**Kick-off: DN350 hand-operated butterfly valve for water mains**

Water companies ask us for a flanged butterfly valve that one person can shut, open or set part-way, in roadside chambers and outdoor pumping stations. We expect to sell 600 a year.

**It must fit**
- Pipe flanges drilled to EN 1092-2, DN350 PN10: sixteen M20 bolts on a 460 mm circle.
- The gap left by existing valves: 190 mm face to face (EN 558 series 13).
- Existing chambers: at most 650 mm above the pipe axis and 310 mm below it. It must rest on a flat floor without its weight on the flange rims.

**It must do**
- Hold 10 bar of water from either side. Tests: 11 bar on the shut valve from each side, 15 bar on the shell.
- Need no more than 400 N of hand force at full pressure.
- Stay where it is left, also when throttling, and show its position from outside.
- Work wet and outdoors, from -10 to 80 °C.
- Weigh no more than 130 kg, for the crews' lifting gear.

**Service**
- The seal must be replaceable with hand tools, without drawing the shaft.
- Whatever works the valve must come off without opening the wet side, and must be our own make, because customers order spares from us for decades.

**Cost**
Works cost should stay under €1,600, coated and tested.

**Means**
We have general turning, milling, boring, grinding, gear cutting, sheet cutting, welding, heat treatment and coating. Our suppliers include iron, steel and bronze foundries, forges, investment casters, rubber and plastics moulders, and stockists of bar, plate, bearings, seals and fasteners.

The designer's answer:

**1. What 10 bar does to a shut disc**

On a 350 mm seat, 10 bar pushes with 1.0 × π/4 × 350² = 96 kN. Two bearings share it, 48 kN each. This load sizes the disc, stem and bearings; the 400 N hand limit sizes the drive. The shell is easier: with a 370 bore and a 12 mm wall, 15 bar gives 1.5 × 370 / (2 × 12) = 23 MPa of hoop stress.

**2. An unbroken seal that leaves its seat**

- A centred disc in a rubber-lined body is simple, but the stem pierces the sealing line, and a new seal means a new liner.
- I put the sealing plane 45 mm ahead of the stem, so the seal is a complete ring.
- I also set the stem 3 mm beside the pipe axis. The seal's two sides then lie 178.5 and 172.5 mm from the stem. One leaves at atan(45/178.5) = 14.15° to the pipe axis, the other at atan(45/172.5) = 14.62°. A seat cone of 14.5° a side lies between them, so both sides come free.
- More offset would free the seal sooner, but pressure acts on that lever: 96 kN × 3 mm = 290 N m. At 8 mm it adds 480 N m and breaks the hand limit. The price of 3 mm is that the seal rubs beside the stem for much of the stroke.

**3. Seat and seal**

A stainless overlay would resist wear better, but adds welding and a second machining. For the cost aim I turn the cone in the body's own iron and coat it with the bore. The wearing piece is an EPDM ring, moulded to 351 mm. A steel ring with twelve M10 bolts clamps it and seats directly on the disc, so bolt torque cannot change the seal's 10 mm room. Only two beads are squeezed, from 11.4 to 10 mm (12%).

**4. Disc and stem**

- The disc bends between bearings centred 200 mm each side of the axis: 48 kN × (200 − 74) mm = 6 kN m, where 74 mm is the centroid of half the disc. One 66 mm lug from rim to rim carries this, with a 24 mm plate and four cross ribs. Lug and plate have a section modulus of about 78,000 mm³: 77 MPa, where the iron yields at 250 MPa or more. A solid 66 mm disc would weigh 43 kg; this one, with seal and ring, is about 28 kg, which protects the mass limit.
- The stem is 40 mm stainless 420, quenched and tempered. Where the lug's bearing length ends, 36 mm from the bush's middle, it bends with 48 kN × 36 mm / 6,280 mm³ = 275 MPa, or 294 MPa with the torque's shear. That is under half of its yield if it is ordered to QT800 (600 MPa).
- Two 16 mm pins pass the torque to the disc.
- The bushes are PTFE-lined, 40 × 30 mm, at 48,000 / 1,200 = 40 MPa. Their friction costs 96 kN × 20 mm × 0.07 = 135 N m. Greased plain bronze at 0.15 would cost 290 N m and, with every tolerance on the tight side, take the rim force from 377 N (section 5) past the limit: 377 + 285 × 155 / 760 = 435 N.

**5. From 760 N m to one person's hands**

Offset 290, bushes 135, and an estimated 310 for the seat and 25 for the stem seals make 760 N m.

- A lever would be 760 / 400 = 1.9 m long and would not hold the disc. Spur or bevel gears run back too.
- A single-start worm at 48:1 shuts the valve in twelve turns. Its 4.35° lead lies below the friction angle of about 8°, so it holds by itself.
- At 35% efficiency the worm needs 45 N m, or about 47.5 N m with its bearings. On the 167 mm rim radius of a 350 mm handwheel that is 285 N, or 377 N if every tolerance falls on the tight side. A 284 mm wheel, with 134 mm, would need 355 N and about 470 N, which is 70 N too much.
- Little more than a quarter of the wheel ever works, so it is a quadrant. The free space takes two M16 stop bolts, 56 mm from the axis: 760 / 0.056 = 14 kN each.
- The teeth push the worm endwise with 760 / 0.072 = 10.5 kN, taken by a thrust ball bearing each way.
- Against a stop or a jammed disc, a full 400 N on the rim puts 67 N m on the worm and 760 × 400 / 285 = 1,070 N m on the quadrant. At 35% efficiency all of these carry it:
  - *Stops:* 1,070 / 0.056 = 19 kN, or 122 MPa in an M16 bolt; its stainless steel yields at 210 MPa or more.
  - *Worm and wheel:* 1,070 / 0.072 = 15 kN, under half of the thrust bearing's static limit of about 35 kN. One wheel tooth, 7 mm thick at its root and loaded over 23 mm of its width, bends with 15,000 × 4 / 188 = 320 MPa; GJS-600 yields at 370 MPa, which slipperier teeth would reach at 35 × 370 / 320 = 40% efficiency. The highest efficiency must be measured before release; above 40% the wheel needs a stronger material. The worm's thread is as thick, and hardened.
  - *Keys:* 67 N m presses the handwheel's key with 6,700 / (14 × 2.5) = 191 MPa, where ductile iron yields at 250 MPa or more. The stem's two keys see 59,000 / (2 × 70 × 3) = 141 MPa.

**6. Keeping water out of the gears**

Bolting the gearbox straight to the neck would save 90 mm of height, but hide the gland and let a weeping one flood the grease. The height limit allows an open yoke with two drains. The gland nuts stay in reach, and the gearbox lifts off while the packing stays shut. Four M12 on a 140 mm circle carry 760 / (4 × 0.07) = 2.7 kN each.

O-rings at the inner ends of both stem sleeves keep the hubs dry; packing above and a sealed cover below stand behind them. The cover sits in a recess of the foot, so nothing hangs below it.

**7. Making 600 a year**

- *Sand-cast ductile iron:* body, disc, yoke, gear housing, covers, gland, wheel blank, indicator and handwheel. Patterns pay at this number; permanent moulds for pieces this large do not. The gear housing's drum has 1.5° of draft.
- *Turned:* bronze sleeves and thrust washer, stem, split collar, packing seat ring, worm. The worm is C45, induction-hardened and zinc-plated, against a softer GJS-600 wheel.
- *Cut:* retaining ring from plate, then turned; gaskets and nameplate by laser.
- *Moulded:* the disc seal.
- *Bought:* bushes, 51105 thrust bearings, V-packing, O-rings, lip seal, pins, plugs, keys and fasteners.
- *Coating:* about 0.25 mm of epoxy on the iron and the retaining ring, with fits masked; the worm wheel is phosphated.

**8. Assembly**

1. Press the bushes into the sleeves and fit their O-rings.
2. Bolt seal and ring to the disc, fit the lug's O-rings, and bring the disc in from the back.
3. Insert the upper sleeve. Slide the lower sleeve and collar onto the stem, and push the stem up through body and disc.
4. Pin the disc, plug the pin holes, and fit thrust washer and bottom cover.
5. Fit packing, gland, keys and yoke.
6. Build the gearbox aside: worm and bearings first, then wind the quadrant into mesh; grease, cover and stops follow.
7. Lower it over the stem, screw it down from below, and add indicator and handwheel.
8. Set the stops and pressure-test.

**9. Check against the brief**

| Target | Verdict |
|---|---|
| Pipe fit | Met: 190 mm; sixteen 23 mm holes on 460. The rim is 500 mm, 5 under the standard's |
| 650 above, 310 below | Met: 602 and 275 mm |
| Rest on a floor | Met: the foot is 25 mm lower than the flange rims |
| 11 bar each way, 15 bar shell | To be tested |
| 400 N | Not shown: 285 N at nominal sizes, but 470 × 134 / 167 = 377 N if every tolerance falls on the tight side, 6% under the limit with an estimated seat torque. To be tested on a tight valve; if it fails, a 400 mm handwheel fits the height, but needs a stronger quadrant |
| Holds its setting | Met at rest while tooth friction stays above about 0.07; to be tested with throttled flow |
| Shows position | Met: arrow over a 15° scale |
| Wet, -10 to 80 °C | To be tested |
| 130 kg | Met by estimate, about 114 kg; to be weighed |
| Seal change | Met: with the pipe on that side off, the ring comes off while disc and stem stay in place |
| Drive off, wet side shut | Met, with the line at rest |
| Own make | Met: only standard parts are bought |
| €1,600 | Not costed: supplier prices, machining, coating and testing must be added up before release; served by the seat in parent iron, the plate ring and the sand castings |

These weak spots stay open or limit its use:
- A seal near its lower size limit needs the water's own push to seal from the ring's side above about 5 bar. If such a seal leaks in the 11 bar test, its lower size limit must be raised and the hand force worked out again.
- The open disc stands up to 84 mm out of the flange faces, so the adjoining pipe must be clear; the water companies have yet to confirm that.
- The M12 mounting takes no stock F14 drive, which has M16.

design.py (build123d, millimetres) builds the pieces and their assembly, and ends with product, the parts list, where each made piece names the folder of its shop programs. Its other words: bodies: what moves as one, the first standing still; joins: how the copies of a body hold; joints: a tree, each at 0 in the pose drawn; stops: copies that meet at the end of a range; couples: gears, screws, belts and cables; order: each copy with the way it comes from, and how far; show: about six seconds of the product at work; stands: false if it is held, hung or bolted down; mounted: what a wall, door or bench holds; yearly: how many are made in a year; spec: the ratings, loads, sizes and flows of such a product; turn: leaves its place by turning; fills: oil, gas, sand, potting or vacuum in a vessel, not drawn; tolerances: datums, sizes and fits that matter, by piece. Part 1 of 2:

FILE: design.py
"""Double eccentric flanged butterfly valve, DN350 PN10, with yoke, worm gearbox and handwheel."""

import math

from build123d import *


# Layout
BORE_HEIGHT = 275  # pipe axis above the floor
SEAL_OFFSET = 45  # first eccentricity: sealing plane ahead of the stem
STEM_X = -3  # second eccentricity: stem beside the pipe axis; a quarter turn draws the seal back by half of this
TRAVEL = 90
AJAR = 6  # the disc is shipped this far open
DRAFT, CAST_FILLET = 1.5, 3  # of the smaller castings
EDGE_BREAK = 0.5  # of the cut edges that a hand meets
FILM = 0.25  # of the epoxy, 0.19 to 0.38; the pieces are drawn without it

# Body, from the pipe axis; flanges faced and drilled to EN 1092-2 PN10 DN350, length to EN 558 series 13
FACE_TO_FACE = 190
FLANGE_D, FLANGE_T = 500, 24.5
FLANGE_CIRCLE, FLANGE_HOLE, FLANGE_HOLES = 460, 23, 16
RAISED_D, RAISED_H = 429, 4
FACE_GROOVES, FACE_GROOVE_W, FACE_GROOVE_DEPTH = (386, 399, 412), 2, 0.6
BORE_D, BARREL_D = 370, 394
FLANGE_HUB_D, FLANGE_HUB_L, FLANGE_HUB_FILLET = 412, 22, 6  # tapered, clear of the M20 washers behind each flange
SEAT_D, SEAT_W, SEAT_ANGLE, SEAT_RAMP = 350, 20, 14.5, 7  # coated with the bore
BOSS_D, BOSS_FACE = 60, 177  # the stem bosses inside the bore
NECK_D, BOX_COLLAR_D, BOX_COLLAR_Z = 64, 70, 258
NECK_TOP, NECK_FLANGE_T = 300, 17
WEB_SPAN, WEB_ROOT, WEB_EDGE = 115, 15, 12
BOX_D, BOX_FLOOR, BOX_CROWN = 54, 258, 1.5  # stuffing box; the spigot's top falls away from its mouth and sheds rain
BAND_D, BAND_TO, BAND_RAMP = 50.8, 184.5, 1.5  # each stem bore is recessed at its wet end, deeper than the epoxy there is thick
ENTRY_D, ENTRY_L, WET_ENTRY_L = 52, 3.5, 2  # ISO 3601-2: lead-ins of 16 to 17 degrees for the sleeve's O-ring, at both ends of each stem bore
ENTRY_BLEND, ENTRY_EDGE = 3, 0.2  # their radii, into the bore and at the mouth
FOOT_D, FOOT_T, FOOT_CROWN = 186, 20, 1.5
FOOT_BOSS_D, FOOT_BOSS_H, FOOT_BOSS_CONE = 96, 42, 12
RECESS_D, RECESS_DEPTH = 92, 14  # for the bottom cover
COLLAR_BORE, COLLAR_ROOF = 55, 35  # above the floor
PAD_X, PAD_W, PAD_H = 202, 50, 80  # nameplate pad
FLOW_ARROW_L, FLOW_ARROW_W, FLOW_ARROW_H = 80, 30, 3
PLATE_W, PLATE_H, PLATE_T, PLATE_SCREW_PITCH = 40, 70, 0.8, 60

MOUNT_D, MOUNT_CIRCLE = 170, 140
SPIGOT_D, SPIGOT_H, SPIGOT_PLAY = 100, 3, 0.1
YOKE_H, YOKE_FLANGE_T, YOKE_EDGE = 90, 16, 1.2
DRAIN_D, DRAIN_H = 20, 7  # a round groove under each side post, deeper than the spigot is high
POST_IN, POST_OUT, POST_W, POST_T, POST_RIB, POST_FILLET = 55, 79, 34, 8, 11, 4.5

# Disc, seal and retaining ring, from the stem's plane toward the seat
DISC_FACE, DISC_LAND_D = 62, 252
DISC_PLATE_T, DISC_RIM_BACK, DISC_RIM_D, DISC_RIM_IN = 24, 26, 342, 250
DISC_BAND_D, DISC_BAND_BACK = 300, 23  # the rim is deeper behind the tapped holes
LUG_D, LUG_TO = 66, 172  # one lug from rim to rim: it is the beam that carries the pressure to the bushes
LUG_SPLAY, LUG_FILLET, LUG_TOE = 20, 7, 14  # the flanks spread the thrust into the rim; their toes are turned back to clear the seat
DISC_RIB_W, DISC_RIB_PITCH, DISC_RIB_BACK = 14, 62, 29
LUG_CORD, LUG_GROOVE_D, LUG_GROOVE_W = 3.5, 46, 5.3  # an O-ring in a coated groove at each end keeps the lug's bore dry
LUG_LIP_D, LUG_LIP = 41, 3  # outside that groove, with room for the epoxy
PIN_D, PIN_L, PIN_AT, PIN_PRESS = 16, 70, DISC_RIB_PITCH / 2, 0.08  # close together, so that the bowing disc does not pull on them
PIN_BOSS_TOP, PIN_BOSS_FOOT, PIN_BOSS_BACK = (103, 34), (109, 38), -20  # across the lug, each on a rib
PLUG_FACE, PLUG_SEAT_D = 50, 28  # a plug at each end of a pin keeps it in, and seals on the coated spot face
PLUG_D, PLUG_L, PLUG_COLLAR_D, PLUG_COLLAR_T, PLUG_KEY, PLUG_GROOVE = 20, 14, 26, 5, 10, 1.2  # ISO 9974-4, M20 x 1.5
PLUG_RING = (17.8, 22.9, 1.5)  # DIN 3869: bore, outside, thickness
RING_D, RING_FACE_D, RING_T, RING_BEVEL, RING_PLAY = 337, 320, 12, 7, 1.5
RING_CIRCLE, RING_BOLTS = 284, 12
SEAL_D, SEAL_T, SEAL_GAP = 351, 9.8, 10  # as moulded, and its room with the ring bolted home on the disc; the nose then stands 1.2 into the coated seat
SEAL_BEAD_D, SEAL_BEAD_R, SEAL_BEAD_T = 330, 1.5, 11.4  # only a bead on each side is squeezed, so that the clamp hardly moves the nose
SEAL_HEAD_D, SEAL_HEAD_W, SEAL_HEAD_H, SEAL_BULGE = 302, 8, 2.5, 4  # the groove that grips its T, with room to bulge
SEAL_HEEL = 5  # bears on the coated disc, so that the seat cannot push the seal back

# Stem, bushes and stem seals
STEM_D, STEM_PLAY, DRIVE_D, HUB_PLAY = 40, 0.03, 36, 0.03  # the journals lie within the f7 that the bushes ask
STEM_FOOT, STEM_SHOULDER, STEM_TOP = -257, 256, 473
STEM_FOOT_D, STEM_ANKLE, STEM_LEAD_IN = 38, -238, 5  # the collar's groove passes under the lower sleeve's O-ring
STEM_WAIST_D, STEM_WAIST = 38, 45  # the edges of the pin holes pass under the lug's lower O-ring
STEM_KEY, STEM_KEY_DEPTHS, STEM_KEY_Z = (10, 8, 80), (5, 3.3), 428  # DIN 6885, two opposite
BUSH_D, BUSH_L, BUSH_FROM = 44, 30, 185  # ISO 3547, lined with PTFE: plain bronze would be too stiff to turn under pressure
SLEEVE_D, SLEEVE_PLAY, SLEEVE_RELIEF_D, SLEEVE_FLANGE_D, SLEEVE_FLANGE_T = 50, 0.05, 44.6, 53.7, 3
NOSE_D, NOSE_BORE, NOSE_L = 49.7, 40.3, 12  # of each sleeve; it stands in the coated band of the body's bore
NOSE_CORDS, NOSE_GROOVES = (2.5, 3), ((44, 3.2, 3.3), (45.5, 8.4, 4))  # inner and outer O-ring: across the groove's floor, its middle from the tip, its width
FOOT_WASHER = (41, 54.5, 2)  # bore, outside, thickness
COLLAR_D, COLLAR_T, COLLAR_NECK, COLLAR_PLAY, COLLAR_SLIT = 54, 6, 32, 0.1, 1
BOTTOM_D, BOTTOM_T, BOTTOM_CIRCLE, BOTTOM_GRIP = 88, 13, 70, 4.5
BOTTOM_RECESS_D, BOTTOM_RECESS_FLOOR = 41, 2
SEAT_RING_T, TOP_RING_T, GLAND_PLAY = 3, 7, 0.3
PACKING_T, PACKING_RINGS, PACKING_VEE, PACKING_LIP = 6, 4, 3.5, 0.5  # V-rings, lips toward the water
CORD, CORD_GROOVE_W, CORD_GROOVE_DEPTH = 3, 4, 2.5  # O-rings

# Gland
GLAND_D, GLAND_T, GLAND_NOSE, GLAND_CIRCLE = 90, 13, 30, 70
GLAND_NOSE_D, GLAND_BORE = 53, 37.5  # both leave room for their epoxy; the gaps are packed with waterproof grease
STUD_D, STUD_L, STUD_IN = 10, 65, 14.5

# Worm gear: 48 to 1, twelve turns from open to shut; under 5 degrees of lead it holds the disc by itself
MODULE, TEETH, SHIFT, LEAD_ANGLE, PRESSURE_ANGLE, BACKLASH = 3, 48, 1, 4.35, 20, 0.25
CENTRES, WHEEL_W, WHEEL_BLEND, WORM_L, WORM_BEVEL = 95, 32, 9, 64, 4
HOLLOW, HOLLOW_W = 0.5, 15  # the wheel's gaps run through, and each flank is hollowed so deep and wide to wrap round the worm
WHEEL_HUB_D, WHEEL_PLAY, WHEEL_SHOULDER_D, WHEEL_SHOULDER_Z, WHEEL_END_PLAY = 65, 0.08, 76, 18, 0.3
WHEEL_FOOT, WHEEL_TOP, WHEEL_SEALS = -39, 49.5, (-33, 41)
STOP_D, STOP_L, STOP_X, STOP_Y, STOP_BOSS_D, STOP_BOSS_Y = 16, 90, 56, 25, 32, 93
WORM_NECK_D, WORM_NECK_TO = 31.5, 40.5  # the thread's run-out
WORM_COLLAR_D, WORM_COLLAR_W = 33.5, 3  # backs the bearing to its ball circle, and passes the wheel's rim
WORM_SHOULDER, WORM_END, WORM_END_PLAY = 47, 78, 0.04
SHIM, SHIM_RECESS = (30, 42, 1), 4.5  # DIN 988, chosen at assembly to give that end play
WORM_BUSH_D, WORM_BUSH_L, TAIL_D, TAIL_BUSH_D, TAIL_LEAD_IN = 28, 20, 20, 23, 0.6  # ISO 3547
LIP_SEAL_D, LIP_SEAL_W = 40, 7
STOP_CORD, STOP_SEAL_D, STOP_SEAL_DEPTH = 2, 19.25, 2.6  # an O-ring under each locknut

# Thrust ball bearing 51105
THRUST_BORE = 25  # bore of the shaft washer
THRUST_OD = 42  # outside diameter of the housing washer
THRUST_H = 11  # height
THRUST_HB = 26  # bore of the housing washer, clear of the shaft
THRUST_R = 0.6  # smallest corner radius of the washers
THRUST_BALL = 6.35  # ball diameter
THRUST_N = 14  # balls

# Gearbox, from the stem's axis at the height of the worm
GEAR_BASE, DRUM_FOOT, DRUM_TOP, DRUM_D = -37, -26, 33.5, 187
BARREL_WAIST_D, BARREL_END_D, BARREL_WAIST, BARREL_LEFT, BARREL_RIGHT = 66, 72, 62, -83, 87
CHAMBER_D, JOURNAL_BOSS_D = 162, 84  # the chamber is bored with the journal, and centres the cover
WORM_ROOM_D, WORM_ROOM, END_BORE, THRUST_ROOM_D = 53, 37, 47, 43
COVER_SEAT_D, END_SEAT_D = 193, 76  # faced for the two covers
COVER_SEAT_ARC = 300  # so far round the drum that seat has an edge; the rest runs out over the barrel
GASKET_T = 0.5  # oil-proof gasket paper
COVER_T, COVER_PAD_D, COVER_PAD_H, COVER_CIRCLE, COVER_GRIP = 13, 155, 2, 173, 6.5
COVER_SPIGOT_H, COVER_PLAY = 4.5, 0.05  # h7 in the chamber's H7
TICKS, TICK_FROM, TICK_TO, TICK_W, TICK_DEPTH, TICK_BREAK = 13, 50, 68, 3, 1, 0.3
END_COVER_T, END_CIRCLE, END_SCREWS, END_GRIP = 13.5, 58, 6, 5.5
INDICATOR_D, INDICATOR_T, INDICATOR_NECK_D, INDICATOR_NECK_H, INDICATOR_PITCH = 90, 5, 60, 4, 49
POINTER_L, POINTER_W, POINTER_H, POINTER_X = 61, 24, 3, 12.5

# Handwheel
SHAFT_D, SHAFT_SHOULDER, HUB_D, HUB_L = 25, -141, 48, 28
HANDWHEEL_D, RIM_D, DISH = 350, 16, 44.5
SPOKES, SPOKE_ANGLE, SPOKE_START, SPOKE_ROOT, SPOKE_TIP = 3, 150, (17, -14), (26, 12), (19, 10.5)
HUB_BORE, HUB_KEY, HUB_KEY_DEPTHS = 20, (6, 6, 20), (3.5, 2.8)  # DIN 6885
HUB_WASHER, HUB_CHAMFER = (9, 28, 3), 0.5

# Standard parts, by thread
PITCH = {3: 0.5, 5: 0.8, 6: 1, 8: 1.25, 10: 1.5, 12: 1.75, 16: 2, 20: 1.5}
CLEARANCE = {3: 3.4, 5: 5.5, 6: 6.6, 8: 9, 10: 11, 12: 13.5}
COUNTERBORE = {6: 10.5, 8: 14}
HEX_FLATS = {8: 13, 10: 16, 12: 18, 16: 24}
HEX_HEAD = {8: 5.3, 10: 6.4, 12: 7.5, 16: 10}
NUT_H = {10: 8.4, 12: 10.8, 16: 14.8}
CAP_HEAD = {6: (10, 5), 8: (13, 6)}  # across, key
SUNK_HEAD_D = 11.2  # M5
WASHER = {10: (10.5, 20, 2), 12: (13, 24, 2.5)}
RING_WASHER = (10.5, 18, 1.6)  # ISO 7092
SPRING_WASHER = {6: (6.1, 9.9, 1.6), 8: (8.1, 14.8, 2), 10: (10.2, 18.1, 2.2), 12: (12.2, 21.1, 2.5)}
TAPPED = {"plate": 8, "stud": 19, "bottom": 16, "ring": 21.5, "plug": 18.5, "cover": 16, "end": 16, "indicator": 14, "hub": 20}  # depths

# Sizes that follow
TAPER = math.tan(math.radians(DRAFT))
FACE_Y = FACE_TO_FACE / 2
SEAT_RISE = SEAT_W / 2 * math.tan(math.radians(SEAT_ANGLE))
THROAT_Y, HEEL_Y = -SEAL_OFFSET - SEAT_W / 2, -SEAL_OFFSET + SEAT_W / 2
SEAT = [(BORE_D / 2, THROAT_Y - SEAT_RAMP, 8), (SEAT_D / 2 - SEAT_RISE, THROAT_Y, 1.5), (SEAT_D / 2 + SEAT_RISE, HEEL_Y, 4), (BORE_D / 2, HEEL_Y + SEAT_RAMP, 5)]
SPIGOT_TOP = NECK_TOP + SPIGOT_H
BOX_TOP = SPIGOT_TOP + BOX_CROWN
RING_SEAT = DISC_FACE - RING_T
SEAL_BACK = SEAL_OFFSET - SEAL_GAP / 2
LUG_GROOVE = (LUG_TO - LUG_LIP - LUG_GROOVE_W, LUG_TO - LUG_LIP)
NOSE_Z = BUSH_FROM - NOSE_L
BAND = [(ENTRY_D / 2 + 1, BOSS_FACE), (ENTRY_D / 2, BOSS_FACE, ENTRY_EDGE), (BAND_D / 2, BOSS_FACE + WET_ENTRY_L, ENTRY_BLEND),
        (BAND_D / 2, BAND_TO), (SLEEVE_D / 2, BAND_TO + BAND_RAMP)]
UPPER_ENTRY = [(SLEEVE_D / 2, BOX_FLOOR - ENTRY_L, ENTRY_BLEND), (ENTRY_D / 2, BOX_FLOOR, ENTRY_EDGE)]
LOWER_ENTRY = [(ENTRY_D / 2, COLLAR_ROOF - BORE_HEIGHT, ENTRY_EDGE), (SLEEVE_D / 2, COLLAR_ROOF - BORE_HEIGHT + ENTRY_L, ENTRY_BLEND)]
UPPER_SLEEVE_L, LOWER_SLEEVE_L = BOX_FLOOR - NOSE_Z, BORE_HEIGHT - COLLAR_ROOF - NOSE_Z
COLLAR_Z = COLLAR_ROOF - BORE_HEIGHT - SLEEVE_FLANGE_T - COLLAR_T - 2 * COLLAR_PLAY
COLLAR_GROOVE = (COLLAR_Z - COLLAR_PLAY, COLLAR_Z + COLLAR_T)
BOTTOM_SPIGOT_H = COLLAR_Z - FOOT_WASHER[2] + BORE_HEIGHT - RECESS_DEPTH
STEM_R, DRIVE_R, GROOVE_R = (STEM_D - STEM_PLAY) / 2, (DRIVE_D - HUB_PLAY) / 2, (COLLAR_NECK - COLLAR_PLAY) / 2
STEM_SKIN = [(STEM_FOOT_D / 2 - 1, STEM_FOOT), (STEM_FOOT_D / 2, STEM_FOOT + 1), (STEM_FOOT_D / 2, STEM_ANKLE), (STEM_R, STEM_ANKLE + STEM_LEAD_IN),
             (STEM_R, -STEM_WAIST - STEM_LEAD_IN), (STEM_WAIST_D / 2, -STEM_WAIST), (STEM_WAIST_D / 2, STEM_WAIST), (STEM_R, STEM_WAIST + STEM_LEAD_IN),
             (STEM_R, STEM_SHOULDER - STEM_LEAD_IN), (DRIVE_R, STEM_SHOULDER, 4), (DRIVE_R, STEM_TOP - 2), (DRIVE_R - 1, STEM_TOP)]
SEAT_RING_Z = BOX_FLOOR + SLEEVE_FLANGE_T
GLAND_Z = SEAT_RING_Z + SEAT_RING_T + PACKING_RINGS * PACKING_T + TOP_RING_T
WORM_Z = NECK_TOP + YOKE_H - GEAR_BASE
WHEEL_PITCH_R = MODULE * TEETH / 2 / math.cos(math.radians(LEAD_ANGLE))
WHEEL_RIM_R = WHEEL_PITCH_R + (1 + SHIFT) * MODULE
WORM_PITCH_R = CENTRES - WHEEL_PITCH_R - SHIFT * MODULE
WORM_LEAD = 2 * math.pi * WHEEL_PITCH_R / TEETH
WORM_TIP_R, WORM_ROOT_R = WORM_PITCH_R + MODULE, WORM_PITCH_R - 1.25 * MODULE
WORM_JOURNAL_R, WORM_TAIL_R, HUB_SEAT_R = (SHAFT_D - HUB_PLAY) / 2, (TAIL_D - HUB_PLAY) / 2, (HUB_BORE - HUB_PLAY) / 2
SHAFT_END = SHAFT_SHOULDER - HUB_L + 0.5  # just inside the hub, so that the screw clamps it
THREAD_START = WORM_LEAD * ((SPOKE_ANGLE + (AJAR - TRAVEL / 2) * TEETH) % 360) / 360  # where the worm's groove passes the keyway's side
THRUST_MIDDLE, THRUST_SEAT = WORM_SHOULDER + THRUST_H / 2, WORM_SHOULDER + THRUST_H
WORM_BORES = [(END_BORE, 4 - WORM_ROOM), (THRUST_ROOM_D, THRUST_SEAT), (TAIL_BUSH_D, WORM_END + 2)]  # across, to
STOP_WALL_Y = math.sqrt(CHAMBER_D ** 2 - (2 * STOP_X + STOP_D) ** 2) / 2  # where a stop bolt is clear of the chamber's wall
END_FACE = BARREL_LEFT - GASKET_T
COVER_Z = DRUM_TOP + GASKET_T
INDICATOR_Z = WHEEL_TOP + GASKET_T
COVER_BOSS_Z = WHEEL_SHOULDER_Z + WHEEL_END_PLAY - COVER_Z
SHIM_SEAT = -THRUST_SEAT - WORM_END_PLAY - SHIM[2]
END_SPIGOT_L = SHIM_SEAT + SHIM_RECESS - END_FACE
HUB_MIDDLE = SHAFT_SHOULDER - HUB_L / 2

STEM_PLANE, STEM_AXIS = Plane.XZ.shift_origin((STEM_X, 0, 0)), Axis((STEM_X, 0, 0), (0, 0, 1))
WORM_PLANE, WORM_AXIS = Plane((0, -CENTRES, 0)), Axis((0, -CENTRES, 0), (1, 0, 0))
STEM_KEYSEATS = [Plane((side * (DRIVE_D / 2 - STEM_KEY_DEPTHS[0]), 0, STEM_KEY_Z), (0, 0, 1), (side, 0, 0)) for side in (1, -1)]
PLUG_SEATS = [Plane((STEM_X + side * PLUG_FACE, y, 0), (0, 1, 0), (side, 0, 0)) for side in (1, -1) for y in (PIN_AT, -PIN_AT)]
UP = (Align.CENTER, Align.CENTER, Align.MIN)
DOWN = (Align.CENTER, Align.CENTER, Align.MAX)


def outline(points, plane=Plane.XZ):
    """A closed sketch through (u, v) corners; a third number rounds that corner."""
    with BuildSketch() as sketch:
        with BuildLine():
            Polyline(*[p[:2] for p in points], close=True)
        make_face()
        for u, v, radius in (p for p in points if len(p) == 3):
            fillet(sketch.vertices().sort_by_distance((u, v, 0))[0], radius)
    return plane * sketch.sketch


def arrow(length, width, plane):
    """An arrow along the plane's x, about its origin."""
    half = [(-length / 2, width / 6, 1), (0, width / 6, 2.5), (0, width / 2, 1)]
    return outline([*[(u, -v, r) for u, v, r in half], (length / 2 + 2, 0, 1.2), *half[::-1]], plane)


def square(circle, z=0, x=0):
    """Four places on a bolt circle, at 45 degrees to the axes."""
    half = circle / 2 * math.sqrt(0.5)
    return [(x + i * half, j * half, z) for i, j in ((1, 1), (-1, 1), (-1, -1), (1, -1))]


def ring_places(z):
    return [Pos(0, 0, z) * place for place in PolarLocations(RING_CIRCLE / 2, RING_BOLTS, 180 / RING_BOLTS).local_locations]


def end_places(z=0):
    return [tuple(Vector(END_CIRCLE / 2, 0, z).rotate(Axis.Z, 360 * k / END_SCREWS)) for k in range(END_SCREWS)]


def on_vee(r, z):
    """The point at radius r on a V of the packing whose lips lie at height z."""
    return r, z + PACKING_VEE * (1 - abs(4 * r - DRIVE_D - BOX_D) / (BOX_D - DRIVE_D))


def rims(part, diameter):
    """The round edges of that diameter."""
    return part.edges().filter_by(GeomType.CIRCLE).filter_by(lambda edge: abs(2 * edge.radius - diameter) < 0.001)


def level(part, *heights):
    """The edges that lie flat at those heights."""
    return part.edges().filter_by(lambda edge: any(all(abs((edge @ t).Z - z) < 0.001 for t in (0, 0.3, 0.6, 1)) for z in heights))


# Valve


def body_outside():
    """The casting's outside, solid; origin on the pipe axis, midway between the flanges."""
    floor, under = -BORE_HEIGHT, NECK_TOP - NECK_FLANGE_T
    back, front = FACE_Y - FLANGE_T, FACE_Y - RAISED_H
    with BuildPart() as body:
        # barrel, and pipe flanges on their hubs; backs and rims stay as cast
        hub = [(BARREL_D / 2, back - FLANGE_HUB_L, FLANGE_HUB_FILLET), (FLANGE_HUB_D / 2, back, FLANGE_HUB_FILLET)]
        flange = [*hub, (FLANGE_D / 2, back, 2), (FLANGE_D / 2, front - 1), (FLANGE_D / 2 - 1, front),
                  (RAISED_D / 2 + 1, front), (RAISED_D / 2, FACE_Y), (0, FACE_Y)]
        revolve(outline([*flange, *[(p[0], -p[1], *p[2:]) for p in flange[::-1]]], Plane.XY), Axis.Y)
        # neck and lower hub with their webs, blended into the barrel
        with BuildSketch(Plane((STEM_X, 0, floor + FOOT_T / 2))) as neck:
            Polygon((-WEB_SPAN / 2, -WEB_EDGE / 2), (0, -WEB_ROOT / 2), (WEB_SPAN / 2, -WEB_EDGE / 2),
                    (WEB_SPAN / 2, WEB_EDGE / 2), (0, WEB_ROOT / 2), (-WEB_SPAN / 2, WEB_EDGE / 2))
            Circle(NECK_D / 2)
            fillet(neck.vertices().filter_by(lambda v: abs(v.X) < NECK_D / 2), 8)
            fillet(neck.vertices().filter_by(lambda v: abs(v.X) > WEB_SPAN / 2 - 1), 3)
        extrude(amount=under - floor)
        fillet(body.edges(Select.NEW), 5)
        # stuffing box collar, top flange and spigot
        revolve(outline([(0, BOX_COLLAR_Z - 3), (NECK_D / 2 - 2, BOX_COLLAR_Z - 3), (BOX_COLLAR_D / 2, BOX_COLLAR_Z, 2), (BOX_COLLAR_D / 2, under, 4),
                         (MOUNT_D / 2, under, 3), (MOUNT_D / 2, NECK_TOP - 0.8), (MOUNT_D / 2 - 0.8, NECK_TOP), ((SPIGOT_D - SPIGOT_PLAY) / 2, NECK_TOP),
                         ((SPIGOT_D - SPIGOT_PLAY) / 2, SPIGOT_TOP - 0.5), ((SPIGOT_D - SPIGOT_PLAY) / 2 - 0.5, SPIGOT_TOP),
                         (BOX_D / 2 + 2, BOX_TOP), (0, BOX_TOP)], STEM_PLANE), STEM_AXIS)
        fillet(body.edges(Select.NEW), 2.5)
        # the boss that takes the bottom cover, and the foot
        revolve(outline([(0, floor + 5), (FOOT_BOSS_D / 2, floor + 5), (FOOT_BOSS_D / 2, floor + FOOT_BOSS_H, 6), (BUSH_D / 2, floor + FOOT_BOSS_H + FOOT_BOSS_CONE),
                         (0, floor + FOOT_BOSS_H + FOOT_BOSS_CONE)], STEM_PLANE), STEM_AXIS)
        fillet(body.edges(Select.NEW).filter_by(lambda edge: edge.center().Z > floor + FOOT_T), CAST_FILLET)
        revolve(outline([(0, floor), (FOOT_D / 2, floor), (FOOT_D / 2, floor + FOOT_T, 2),
                         (NECK_D / 4, floor + FOOT_T + FOOT_CROWN), (0, floor + FOOT_T + FOOT_CROWN)]), Axis.Z)
        fillet(body.edges(Select.NEW), 2.5)
        # nameplate pad and flow arrow
        with BuildSketch(Plane.YZ.offset(PAD_X)):
            RectangleRounded(PAD_W, PAD_H, 5)
        extrude(amount=BORE_D / 2 - PAD_X, taper=-5)
        fillet(body.edges(Select.NEW), CAST_FILLET)
        extrude(arrow(FLOW_ARROW_L, FLOW_ARROW_W, Plane((-BORE_D / 2, 0, 0), (0, -1, 0), (-1, 0, 0))), (BARREL_D - BORE_D) / 2 + FLOW_ARROW_H, dir=(-1, 0, 0))
        fillet(body.edges(Select.NEW), 2)
    return body.part


def make_body():
    """It is lifted by a sling round the neck, under the top flange."""
    floor = -BORE_HEIGHT
    with BuildPart() as body:
        add(body_outside())
        # waterway with its conical seat
        revolve(outline([(0, -FACE_Y), (BORE_D / 2 + 1, -FACE_Y), (BORE_D / 2, 1 - FACE_Y), *SEAT,
                         (BORE_D / 2, FACE_Y - 1), (BORE_D / 2 + 1, FACE_Y), (0, FACE_Y)], Plane.XY),
                Axis.Y, mode=Mode.SUBTRACT)
        with Locations(Pos(STEM_X, 0, BOSS_FACE), Location((STEM_X, 0, -BOSS_FACE), (180, 0, 0))):
            Cylinder(BOSS_D / 2, BORE_D / 2 - BOSS_FACE + 2, align=UP)
        fillet(body.edges(Select.NEW), 2)
        # gasket grooves and bolt holes
        for side in (-1, 1):
            for d in FACE_GROOVES:
                revolve(outline([((d - FACE_GROOVE_W) / 2, side * FACE_Y), (d / 2, side * (FACE_Y - FACE_GROOVE_DEPTH)), ((d + FACE_GROOVE_W) / 2, side * FACE_Y)], Plane.XY),
                        Axis.Y, mode=Mode.SUBTRACT)
        with Locations(Plane.XZ.offset(FACE_Y), Plane.ZX.offset(FACE_Y)):
            with PolarLocations(FLANGE_CIRCLE / 2, FLANGE_HOLES, 180 / FLANGE_HOLES):
                Cylinder(FLANGE_HOLE / 2, FLANGE_T, align=DOWN, mode=Mode.SUBTRACT)
        mouths = rims(body, FLANGE_HOLE)
        behind_foot = mouths.group_by(Axis.Z)[0].filter_by_position(Axis.Y, FLANGE_T / 2 - FACE_Y, FACE_Y - FLANGE_T / 2)  # no countersink reaches these four
        chamfer(mouths - behind_foot, EDGE_BREAK)
        # cover recess, collar bore, both sleeves' seats in line with their lead-ins and coated bands, stuffing box
        revolve(outline([(0, floor), (RECESS_D / 2, floor), (RECESS_D / 2, floor + RECESS_DEPTH), (COLLAR_BORE / 2 + 0.7, floor + RECESS_DEPTH),
                         (COLLAR_BORE / 2, floor + RECESS_DEPTH + 2), (COLLAR_BORE / 2, floor + COLLAR_ROOF),
                         *LOWER_ENTRY, *[(p[0], -p[1], *p[2:]) for p in BAND[::-1]], *BAND, *UPPER_ENTRY,
                         (BOX_D / 2, BOX_FLOOR), (BOX_D / 2, BOX_TOP - 1), (BOX_D / 2 + 1, BOX_TOP), (0, BOX_TOP)], STEM_PLANE), STEM_AXIS, mode=Mode.SUBTRACT)
        chamfer(level(body, floor), EDGE_BREAK)
        # yoke bolts, gland studs, cover screws, nameplate screws
        with Locations(*square(MOUNT_CIRCLE, NECK_TOP, STEM_X)):
            Cylinder(CLEARANCE[12] / 2, NECK_FLANGE_T, align=DOWN, mode=Mode.SUBTRACT)
        with Locations(*square(GLAND_CIRCLE, BOX_TOP, STEM_X)):
            Cylinder(STUD_D / 2, TAPPED["stud"], align=DOWN, mode=Mode.SUBTRACT)
        with Locations(*square(BOTTOM_CIRCLE, floor + RECESS_DEPTH, STEM_X)):
            Cylinder(8 / 2, TAPPED["bottom"], align=UP, mode=Mode.SUBTRACT)
        with Locations(Plane.YZ.offset(PAD_X)):
            with GridLocations(0, PLATE_SCREW_PITCH, 1, 2):
                Cylinder(3 / 2, TAPPED["plate"], align=DOWN, mode=Mode.SUBTRACT)
    return body.part


def make_nameplate():
    with BuildPart() as plate:
        with BuildSketch():
            RectangleRounded(PLATE_W, PLATE_H, 3)
            with GridLocations(0, PLATE_SCREW_PITCH, 1, 2):
                Circle(CLEARANCE[3] / 2, mode=Mode.SUBTRACT)
        extrude(amount=PLATE_T)
    return plate.part


def rib_section(middle, width, top, plane):
    """A rib on the disc's back, with leaning flanks and a rounded top."""
    foot = width / 2 + (RING_SEAT - top) / 6
    return outline([(middle - foot, RING_SEAT), (middle - width / 2, top, 2.5), (middle + width / 2, top, 2.5), (middle + foot, RING_SEAT)], plane)


def disc_back():
    """The cast side of the disc, running on past its rim; the face looks along z, the stem runs along y at z = 0."""
    plate_back, beyond = DISC_FACE - DISC_PLATE_T, BORE_D / 2
    with BuildPart() as back:
        revolve(outline([(0, DISC_FACE), (beyond + 15, DISC_FACE), (beyond + 15, DISC_RIM_BACK), (DISC_BAND_D / 2 + 8, DISC_RIM_BACK, 12), (DISC_BAND_D / 2, DISC_BAND_BACK, 8),
                         (DISC_RIM_IN / 2, DISC_BAND_BACK, 3), (DISC_RIM_IN / 2 - 12, plate_back, 8), (0, plate_back)], Plane.YZ), Axis.Z)
        # the stem's lug, the pins' bosses and the cross ribs, blended into the plate
        with BuildSketch(STEM_PLANE):
            with BuildLine():
                crown = CenterArc((0, 0), LUG_D / 2, 180 + LUG_SPLAY, 180 - 2 * LUG_SPLAY)
                foot = (crown @ 1).X + math.tan(math.radians(LUG_SPLAY)) * (RING_SEAT - (crown @ 1).Y)
                Polyline(crown @ 1, (foot, RING_SEAT), (-foot, RING_SEAT), crown @ 0)
            make_face()
        extrude(amount=beyond, both=True)
        fillet(back.edges(Select.NEW), LUG_FILLET)
        for y in (-PIN_AT, PIN_AT):
            with BuildPart() as boss:
                for z, sizes in ((PIN_BOSS_BACK, PIN_BOSS_TOP), (RING_SEAT, PIN_BOSS_FOOT)):
                    with BuildSketch(Plane((STEM_X, y, z))):
                        Rectangle(*sizes)
                loft(ruled=True)
                fillet(boss.edges() - level(boss, RING_SEAT), CAST_FILLET)
            fillet(back.edges(Select.NEW), CAST_FILLET)
        for k in (-1.5, -0.5, 0.5, 1.5):
            extrude(rib_section(k * DISC_RIB_PITCH, DISC_RIB_W, DISC_RIB_BACK, Plane.YZ), DISC_RIM_IN / 2, both=True)
            fillet(back.edges(Select.NEW), CAST_FILLET)
    return back.part


def make_disc():
    head, rim, far = SEAL_HEAD_D / 2, DISC_RIM_D / 2, BORE_D / 2
    with BuildPart() as disc:
        add(disc_back())
        # face, seat of the ring, groove for the seal's head, and the rim, which runs out over the lug's ends
        revolve(outline([(0, DISC_FACE), (DISC_LAND_D / 2 - 0.5, DISC_FACE), (DISC_LAND_D / 2, DISC_FACE - 0.5), (DISC_LAND_D / 2, RING_SEAT), (head, RING_SEAT),
                         (head, SEAL_BACK - SEAL_HEAD_H), (head + SEAL_HEAD_W, SEAL_BACK - SEAL_HEAD_H), (head + SEAL_HEAD_W, SEAL_BACK), (rim, SEAL_BACK, 1),
                         (rim - 2, DISC_RIM_BACK - 1.5, 2.5), (far, LUG_TOE), (far, -LUG_D), (0, -LUG_D)]), Axis.Z, mode=Mode.INTERSECT)
        Box(BORE_D, 2 * LUG_TO, BORE_D, mode=Mode.INTERSECT)
        # stem bore with the grooves of its O-rings, pin holes with the ports of their plugs, tapped holes for the ring
        mouth = [(STEM_D / 2, LUG_GROOVE[0]), *[(LUG_GROOVE_D / 2, y) for y in LUG_GROOVE], (LUG_LIP_D / 2, LUG_GROOVE[1]), (LUG_LIP_D / 2, LUG_TO - 1),
                 (LUG_LIP_D / 2 + 1, LUG_TO), (0, LUG_TO)]
        revolve(outline([*mouth, *[(r, -y) for r, y in mouth[::-1]]], Plane((STEM_X, 0, 0))), Axis((STEM_X, 0, 0), (0, 1, 0)), mode=Mode.SUBTRACT)
        with Locations((STEM_X, 0, 0)):
            with GridLocations(0, 2 * PIN_AT, 1, 2):
                Cylinder(PIN_D / 2, 2 * LUG_D, rotation=(0, 90, 0), mode=Mode.SUBTRACT)
        with Locations(*PLUG_SEATS):
            Cylinder(PLUG_SEAT_D / 2, PLUG_L, align=UP, mode=Mode.SUBTRACT)
            Cylinder(PLUG_D / 2, TAPPED["plug"], align=DOWN, mode=Mode.SUBTRACT)
        with Locations(*ring_places(RING_SEAT)):
            Cylinder(10 / 2, TAPPED["ring"], align=DOWN, mode=Mode.SUBTRACT)
    return disc.part


def make_disc_seal():
    """An endless T section with a round nose, two beads and a heel, 65 Shore A; z = 0 is the sealing plane."""
    head, half, nose = SEAL_HEAD_D / 2, SEAL_T / 2, SEAL_D / 2
    shoulder, crest = head + SEAL_HEAD_W - FILM, SEAL_GAP / 2 + SEAL_HEAD_H - FILM
    with BuildPart() as seal:
        with BuildSketch(Plane.XZ):
            with BuildLine():
                side = [(nose - half, half), (shoulder, half), (shoulder, crest), (head + SEAL_BULGE, crest), (head + FILM, SEAL_HEEL / 2)]
                Polyline(*side, *[(r, -z) for r, z in side[::-1]])
                ThreePointArc((nose - half, -half), (nose, 0), (nose - half, half))
            make_face()
            with Locations((SEAL_BEAD_D / 2, 0)):
                SlotOverall(SEAL_BEAD_T, 2 * SEAL_BEAD_R, rotation=90)
        revolve(axis=Axis.Z)
    return seal.part


def make_retaining_ring():
    """Its bolts draw it home on the disc. Seat and clamping faces carry the same coat, so the seal's room stays as turned."""
    inner, head = (DISC_LAND_D + RING_PLAY) / 2, SEAL_HEAD_D / 2
    with BuildPart() as ring:
        revolve(outline([(inner, 0), (head, 0), (head, SEAL_HEAD_H), (head + SEAL_HEAD_W, SEAL_HEAD_H), (head + SEAL_HEAD_W, 0), (RING_D / 2, 0, 1),
                         (RING_D / 2, RING_T - RING_BEVEL), (RING_FACE_D / 2, RING_T), (inner + 0.5, RING_T), (inner, RING_T - 0.5)]), Axis.Z)
        with Locations(*ring_places(RING_T)):
            Hole(CLEARANCE[10] / 2)
    return ring.part


def make_stem():
    """z = 0 on the pipe axis."""
    with BuildPart() as stem:
        revolve(outline([(0, STEM_FOOT), *STEM_SKIN, (0, STEM_TOP)]), Axis.Z)
        revolve(outline([*[(GROOVE_R, z) for z in COLLAR_GROOVE], *[(STEM_D / 2, z) for z in COLLAR_GROOVE[::-1]]]), Axis.Z, mode=Mode.SUBTRACT)
        with BuildSketch(*STEM_KEYSEATS):
            SlotOverall(STEM_KEY[2], STEM_KEY[0])
        extrude(amount=STEM_KEY[1], mode=Mode.SUBTRACT)
        with Locations((0, 0, PIN_AT), (0, 0, -PIN_AT)):
            Cylinder(PIN_D / 2, STEM_D, rotation=(0, 90, 0), mode=Mode.SUBTRACT)
    return stem.part


def nose_groove(length, k):
    """Floor radius and both flanks of the inner (0) or outer (1) groove in a sleeve's nose."""
    across, at, width = NOSE_GROOVES[k]
    return across / 2, [length - at + side * width / 2 for side in (-1, 1)]


def plain_sleeve(length):
    """z = 0 under the flange, which stops on a shoulder of the body; the bush is pressed in from that end, up to the nose."""
    seat, flange, nose, bore, relief = (SLEEVE_D - SLEEVE_PLAY) / 2, SLEEVE_FLANGE_D / 2, NOSE_D / 2, NOSE_BORE / 2, SLEEVE_RELIEF_D / 2
    step = length - NOSE_L
    with BuildPart() as sleeve:
        revolve(outline([(relief, -SLEEVE_FLANGE_T), (flange - 0.3, -SLEEVE_FLANGE_T), (flange, 0.3 - SLEEVE_FLANGE_T), (flange, 0), (seat, 0, 0.5),
                         (seat, step - 1), (nose, step), (nose, length), (bore, length), (bore, step),
                         (BUSH_D / 2, step), (BUSH_D / 2, step - BUSH_L - 1), (relief, step - BUSH_L - 2)]), Axis.Z)
        chamfer(level(sleeve, length) + rims(sleeve, SLEEVE_RELIEF_D).sort_by(Axis.Z)[:1], 0.3)
    return sleeve.part


def stem_sleeve(length):
    """Carries a bush. The O-rings in and round its nose shut the water out of the hub, so that the bare bores behind them stay dry."""
    with BuildPart() as sleeve:
        add(plain_sleeve(length))
        for k, mouth in enumerate((STEM_D / 2, SLEEVE_D / 2)):
            floor, flanks = nose_groove(length, k)
            revolve(outline([*[(floor, z) for z in flanks], *[(mouth, z) for z in flanks[::-1]]]), Axis.Z, mode=Mode.SUBTRACT)
    return sleeve.part


def make_upper_stem_sleeve():
    """The packing holds it down by its flange."""
    return stem_sleeve(UPPER_SLEEVE_L)


def make_lower_stem_sleeve():
    """Its flange is shut in between the body and the collar, and keeps the stem from rising."""
    return stem_sleeve(LOWER_SLEEVE_L)


def make_stem_thrust_washer():
    """Under the collar: it bears the weight of stem and disc, and is lapped at assembly to give the collar its play."""
    return make_washer(*FOOT_WASHER)


def make_collar_half():
    with BuildPart() as half:
        Cylinder(COLLAR_D / 2, COLLAR_T, align=UP)
        Hole(COLLAR_NECK / 2)
        chamfer(half.edges().filter_by(GeomType.CIRCLE), 0.4)
        split(bisect_by=Plane.YZ.offset(COLLAR_SLIT / 2))
    return half.part


def make_bottom_cover():
    """z = 0 on the face that seats in the foot; the spigot carries the stem's thrust washer."""
    r, top = (COLLAR_BORE - SPIGOT_PLAY) / 2, BOTTOM_SPIGOT_H
    root, groove = COLLAR_BORE / 2 - CORD_GROOVE_DEPTH, top / 2
    with BuildPart() as cover:
        revolve(outline([(0, -BOTTOM_T), (BOTTOM_D / 2 - 1, -BOTTOM_T), (BOTTOM_D / 2, 1 - BOTTOM_T), (BOTTOM_D / 2, 0), (r, 0), (r, groove - CORD_GROOVE_W / 2),
                         (root, groove - CORD_GROOVE_W / 2), (root, groove + CORD_GROOVE_W / 2), (r, groove + CORD_GROOVE_W / 2), (r, top - 0.5), (r - 0.5, top),
                         (BOTTOM_RECESS_D / 2, top), (BOTTOM_RECESS_D / 2, BOTTOM_RECESS_FLOOR), (0, BOTTOM_RECESS_FLOOR)]), Axis.Z)
        with Locations(*[Location(p, (180, 0, 0)) for p in square(BOTTOM_CIRCLE, -BOTTOM_T)]):
            CounterBoreHole(CLEARANCE[8] / 2, COUNTERBORE[8] / 2, BOTTOM_T - BOTTOM_GRIP)
    return cover.part


def make_packing_seat_ring():
    """Its ridge spreads the lowest V-ring."""
    inner, outer, middle = DRIVE_D / 2 + GLAND_PLAY, BOX_D / 2 - GLAND_PLAY, (DRIVE_D + BOX_D) / 4
    with BuildPart() as ring:
        revolve(outline([(inner, 0), (outer, 0), *[on_vee(r, SEAT_RING_T) for r in (outer, middle + 0.5, middle - 0.5, inner)]]), Axis.Z)
    return ring.part


def make_gland():
    """z = 0 on the nose that presses the packing."""
    nose, bore, top = GLAND_NOSE_D / 2, GLAND_BORE / 2, GLAND_NOSE + GLAND_T
    with BuildPart() as gland:
        revolve(outline([(bore, 0), (nose - 0.5, 0), (nose, 0.5), (nose, GLAND_NOSE, 2), (GLAND_D / 2, GLAND_NOSE, 2), (GLAND_D / 2, top, 1.2), (bore + 1, top), (bore, top - 1)]), Axis.Z)
        with Locations(*square(GLAND_CIRCLE, top)):
            Hole(CLEARANCE[STUD_D] / 2)
    return gland.part


def make_yoke():
    low, high = YOKE_FLANGE_T, YOKE_H - YOKE_FLANGE_T
    with BuildPart() as yoke:
        flange = [(SPIGOT_D / 2, 0.5), (SPIGOT_D / 2 + 0.5, 0), (MOUNT_D / 2 - 0.8, 0), (MOUNT_D / 2, 0.8), (MOUNT_D / 2, low, YOKE_EDGE), (SPIGOT_D / 2, low)]
        revolve(outline(flange), Axis.Z)
        revolve(outline([(p[0], YOKE_H - p[1], *p[2:]) for p in flange]), Axis.Z)
        # four posts of T section, rib outward
        half = [(POST_IN, POST_W / 2, 2.5), (POST_IN + POST_T, POST_W / 2, 4), (POST_IN + POST_T + 1, POST_RIB / 2, 6), (POST_OUT, POST_RIB / 2, 2.5)]
        post = outline([*[(u, -v, r) for u, v, r in half], *half[::-1]], Plane.XY)
        with BuildSketch(Plane.XY.offset(low)):
            with PolarLocations(0, 4):
                add(post)
        extrude(amount=high - low)
        fillet(level(yoke, low, high).filter_by(lambda edge: not edge.is_closed), POST_FILLET)
        with Locations(*square(MOUNT_CIRCLE, YOKE_H)):
            Hole(CLEARANCE[12] / 2)
        # drains for rain and for a weeping gland
        with Locations((0, 0, DRAIN_H - DRAIN_D / 2)):
            Cylinder(DRAIN_D / 2, MOUNT_D + 2, rotation=(0, 90, 0), mode=Mode.SUBTRACT)
    return yoke.part


# Gearbox


def housing_outside():
    """The casting's outside, solid, running on past the faces that are machined; it is parted at the worm's axis."""
    end, waist, drum = BARREL_END_D / 2, BARREL_WAIST_D / 2, DRUM_D / 2 + DRUM_TOP * TAPER
    bottom, top, left = GEAR_BASE - 10, DRUM_TOP + 10, BARREL_LEFT - 10
    with BuildPart() as housing:
        # drum on its mounting base
        revolve(outline([(0, bottom), (MOUNT_D / 2 + (bottom - DRUM_FOOT) * TAPER, bottom), (MOUNT_D / 2, DRUM_FOOT - 2, 4), (drum + DRUM_FOOT * TAPER, DRUM_FOOT, 4),
                         (drum, 0, 30), (drum - top * TAPER, top), (0, top)], Plane.YZ), Axis.Z)
        # worm barrel with a boss at each end
        revolve(outline([(left, 0), (left, -end), (-BARREL_WAIST - 2, -end, 3), (1 - BARREL_WAIST, -waist, 4), (BARREL_WAIST - 1, -waist, 4),
                         (BARREL_WAIST + 2, -end, 3), (BARREL_RIGHT, -end, 6), (BARREL_RIGHT + 1, 0)], WORM_PLANE), WORM_AXIS)
        fillet(housing.edges(Select.NEW), CAST_FILLET)
        # bosses of the stop bolts
        with Locations(Plane.ZX.offset(STOP_WALL_Y)):
            with GridLocations(0, 2 * STOP_X, 1, 2):
                Cylinder(STOP_BOSS_D / 2, STOP_BOSS_Y - STOP_WALL_Y + 10, rotation=(0, 0, 90), align=UP)
        fillet(housing.edges(Select.NEW), CAST_FILLET)
    return housing.part


def housing_room(stock=0):
    """The wheel's chamber, less any stock for boring it, and the cored room of the worm."""
    floor = stock - WHEEL_SHOULDER_Z
    with BuildPart() as room:
        revolve(outline([(0, floor), (CHAMBER_D / 2 - stock, floor, stock + 0.5), (CHAMBER_D / 2 - stock, DRUM_TOP + 10), (0, DRUM_TOP + 10)]), Axis.Z)
        revolve(outline([(-WORM_ROOM - 2, 0), (-WORM_ROOM - 2, THRUST_OD / 2 - 2), (2 - WORM_ROOM, WORM_ROOM_D / 2, CAST_FILLET),
                         (WORM_ROOM - 2, WORM_ROOM_D / 2, CAST_FILLET), (WORM_ROOM + 2, THRUST_OD / 2 - 2), (WORM_ROOM + 2, 0)], WORM_PLANE), WORM_AXIS)
    return room.part

def make_gear_housing():
    spigot, under = (SPIGOT_D - SPIGOT_PLAY) / 2, GEAR_BASE - SPIGOT_H
    with BuildPart() as housing:
        add(housing_outside())
        add(housing_room(), mode=Mode.SUBTRACT)
        # base with its spigot, the cover's seat, and the lower journal
        revolve(outline([(0, under), (spigot - 0.5, under), (spigot, under + 0.5), (spigot, GEAR_BASE), (DRUM_D, GEAR_BASE), (DRUM_D, DRUM_TOP + 5),
                         (COVER_SEAT_D / 2 + 5, DRUM_TOP + 5), (COVER_SEAT_D / 2, DRUM_TOP), (0, DRUM_TOP)]), Axis.Z, mode=Mode.INTERSECT)
        Hole(WHEEL_HUB_D / 2)
        chamfer(rims(housing, WHEEL_HUB_D), 1)
        chamfer(rims(housing, CHAMBER_D).group_by(Axis.Z)[-1], 0.5)
        # face and seat of the end cover, thrust bearing seat and bush seat, in line
        with Locations(Plane((BARREL_LEFT, -CENTRES, 0), (0, 1, 0), (-1, 0, 0))):
            Cylinder(END_SEAT_D / 2, 20, align=UP, mode=Mode.SUBTRACT)
            for across, to in WORM_BORES:
                Cylinder(across / 2, to - BARREL_LEFT, align=DOWN, mode=Mode.SUBTRACT)
            with Locations((0, 0, BARREL_LEFT - THRUST_SEAT)):
                Cone(TAIL_BUSH_D / 2, TAIL_BUSH_D / 2 + TAIL_LEAD_IN, 0.6 * TAIL_LEAD_IN, align=DOWN, mode=Mode.SUBTRACT)  # lead-in, sunk with a drill's point
            with Locations(*end_places()):
                Cylinder(6 / 2, TAPPED["end"], align=DOWN, mode=Mode.SUBTRACT)
        # tapped holes, and the seats of the locknuts
        with Locations(*square(MOUNT_CIRCLE, GEAR_BASE)):
            Cylinder(12 / 2, -GEAR_BASE, align=UP, mode=Mode.SUBTRACT)
        with Locations(*square(COVER_CIRCLE, DRUM_TOP)):
            Cylinder(6 / 2, TAPPED["cover"], align=DOWN, mode=Mode.SUBTRACT)
        with Locations(Plane.ZX.offset(STOP_BOSS_Y)):
            with GridLocations(0, 2 * STOP_X, 1, 2):
                Cylinder(STOP_BOSS_D / 2 + 6, 20, align=UP, mode=Mode.SUBTRACT)
                Cylinder(STOP_D / 2, STOP_BOSS_Y - STOP_Y, align=DOWN, mode=Mode.SUBTRACT)
                Cylinder(STOP_SEAL_D / 2, STOP_SEAL_DEPTH, align=DOWN, mode=Mode.SUBTRACT)
        # broken edges round the base, the barrel's end, the stop bosses and the cover's seat
        chamfer([level(housing, GEAR_BASE).sort_by(SortBy.LENGTH)[-1], rims(housing, BARREL_END_D).sort_by(Axis.X)[0], *rims(housing, STOP_BOSS_D)], EDGE_BREAK)
        land, start = DRUM_D / 2 - EDGE_BREAK, Plane.YZ.rotated((0, 0, -COVER_SEAT_ARC / 2))
        revolve(outline([(land - 1, DRUM_TOP + 1), (land + 1.5, DRUM_TOP - 1.5), (land + 4, DRUM_TOP + 1)], start), Axis.Z, COVER_SEAT_ARC, mode=Mode.SUBTRACT)
    return housing.part


def make_cover_gasket():
    with BuildPart() as gasket:
        with BuildSketch():
            Circle(DRUM_D / 2 - 0.5)
            Circle(CHAMBER_D / 2 + 0.3, mode=Mode.SUBTRACT)
            with Locations(*square(COVER_CIRCLE)):
                Circle(CLEARANCE[6] / 2, mode=Mode.SUBTRACT)
        extrude(amount=GASKET_T)
    return gasket.part


def make_gear_cover():
    """z = 0 on the gasket; the spigot passes the upper journal's load into the drum."""
    boss, top, bore, spigot = COVER_BOSS_Z, COVER_T + COVER_PAD_H, WHEEL_HUB_D / 2, (CHAMBER_D - COVER_PLAY) / 2
    with BuildPart() as cover:
        revolve(outline([(bore, boss + 2), (bore + 0.8, boss), (JOURNAL_BOSS_D / 2 - 1, boss), (JOURNAL_BOSS_D / 2, boss + 1), (JOURNAL_BOSS_D / 2, -COVER_SPIGOT_H, 1.5),
                         (spigot - 0.5, -COVER_SPIGOT_H), (spigot, 0.5 - COVER_SPIGOT_H), (spigot, 0), (DRUM_D / 2 - EDGE_BREAK, 0), (DRUM_D / 2, EDGE_BREAK),
                         (DRUM_D / 2, COVER_T, 1.5), (COVER_PAD_D / 2 + COVER_PAD_H, COVER_T), (COVER_PAD_D / 2, top), (bore + 0.5, top), (bore, top - 0.5)]), Axis.Z)
        with Locations(*square(COVER_CIRCLE, COVER_T)):
            Hole(CLEARANCE[6] / 2)
            CounterSinkHole(COUNTERBORE[6] / 2, COUNTERBORE[6] / 2 + EDGE_BREAK, COVER_T - COVER_GRIP, counter_sink_angle=90)
        # the scale: a quarter turn to each side of shut, for valves of either hand
        with BuildSketch(Plane.XY.offset(top)):
            with PolarLocations((TICK_FROM + TICK_TO) / 2, TICKS, -TRAVEL, 2 * TRAVEL, endpoint=True):
                SlotOverall(TICK_TO - TICK_FROM, TICK_W)
        extrude(amount=-TICK_DEPTH, mode=Mode.SUBTRACT)
        chamfer(level(cover, top).filter_by(lambda edge: not edge.is_closed), TICK_BREAK)
    return cover.part


def make_end_cover():
    """z = 0 on the gasket; the spigot points along z, and its recess holds the shim and the bearing's washer."""
    spigot, tip, seat = (END_BORE - HUB_PLAY) / 2, END_SPIGOT_L, END_SPIGOT_L - SHIM_RECESS
    seal_floor = LIP_SEAL_W + 0.5 - END_COVER_T
    with BuildPart() as cover:
        revolve(outline([(LIP_SEAL_D / 2, 1 - END_COVER_T), (LIP_SEAL_D / 2 + 0.4, -END_COVER_T), (BARREL_END_D / 2, -END_COVER_T, 1), (BARREL_END_D / 2, 0, 0.8), (spigot, 0),
                         (spigot, tip - 1.5), (spigot - 0.6, tip), (THRUST_ROOM_D / 2, tip), (THRUST_ROOM_D / 2, seat),
                         (WORM_BUSH_D / 2 + 0.4, seat), (WORM_BUSH_D / 2, seat - 1), (WORM_BUSH_D / 2, seal_floor), (LIP_SEAL_D / 2, seal_floor)]), Axis.Z)
        with Locations(*[Location(p, (180, 0, 0)) for p in end_places(-END_COVER_T)]):
            Hole(CLEARANCE[6] / 2)
            CounterSinkHole(COUNTERBORE[6] / 2, COUNTERBORE[6] / 2 + EDGE_BREAK, END_COVER_T - END_GRIP, counter_sink_angle=90)
    return cover.part


def make_end_gasket():
    with BuildPart() as gasket:
        with BuildSketch():
            Circle(BARREL_END_D / 2 - 0.8)
            Circle(END_BORE / 2 + 0.2, mode=Mode.SUBTRACT)
            with Locations(*end_places()):
                Circle(CLEARANCE[6] / 2, mode=Mode.SUBTRACT)
        extrude(amount=GASKET_T)
    return gasket.part


def worm_half_gap(r):
    """Half the width of the worm's groove at that radius."""
    return WORM_LEAD / 4 + BACKLASH / 2 + (r - WORM_PITCH_R) * math.tan(math.radians(PRESSURE_ANGLE))


def make_worm_shaft():
    """A single right-hand start; z = 0 in the middle of the worm, the handwheel toward -z."""
    tip, neck, collar, journal, seat, end = WORM_TIP_R, WORM_NECK_D / 2, WORM_COLLAR_D / 2, WORM_JOURNAL_R, HUB_SEAT_R, SHAFT_END
    half_gap = [(r, worm_half_gap(r)) for r in (WORM_ROOT_R, tip + 0.5)]
    groove = sweep(outline([*half_gap, *[(r, -z) for r, z in half_gap[::-1]]]), Helix(WORM_LEAD, WORM_LEAD, WORM_PITCH_R), is_frenet=True)
    turns = math.ceil(WORM_L / 2 / WORM_LEAD)
    with BuildPart() as shaft:
        worm = [(tip, WORM_L / 2 - WORM_BEVEL), (neck, WORM_L / 2), (neck, WORM_NECK_TO), (collar, WORM_SHOULDER - WORM_COLLAR_W),
                (collar, WORM_SHOULDER), (SHAFT_D / 2, WORM_SHOULDER, 0.5), (SHAFT_D / 2, THRUST_MIDDLE)]
        tail = [(WORM_TAIL_R, THRUST_SEAT - 1, 2), (WORM_TAIL_R, WORM_END - 1), (WORM_TAIL_R - 1, WORM_END), (0, WORM_END)]
        revolve(outline([(0, end), (seat - 1, end), (seat, end + 1), (seat, SHAFT_SHOULDER, 0.5), (journal - 0.5, SHAFT_SHOULDER), (journal, SHAFT_SHOULDER + 1.5),
                         (journal, -THRUST_MIDDLE - 1), *[(p[0], -p[1], *p[2:]) for p in worm[::-1]], *worm, *tail], Plane.YZ), Axis.Z)
        for turn in range(-turns, turns):
            with Locations((0, 0, THREAD_START + turn * WORM_LEAD)):
                add(groove, mode=Mode.SUBTRACT)
        with BuildSketch(Plane((HUB_BORE / 2 - HUB_KEY_DEPTHS[0], 0, HUB_MIDDLE), (0, 0, 1), (1, 0, 0))):
            SlotOverall(HUB_KEY[2], HUB_KEY[0])
        extrude(amount=HUB_KEY[1], mode=Mode.SUBTRACT)
        with Locations((0, 0, end)):
            Cylinder(8 / 2, TAPPED["hub"], align=UP, mode=Mode.SUBTRACT)
    return shaft.part
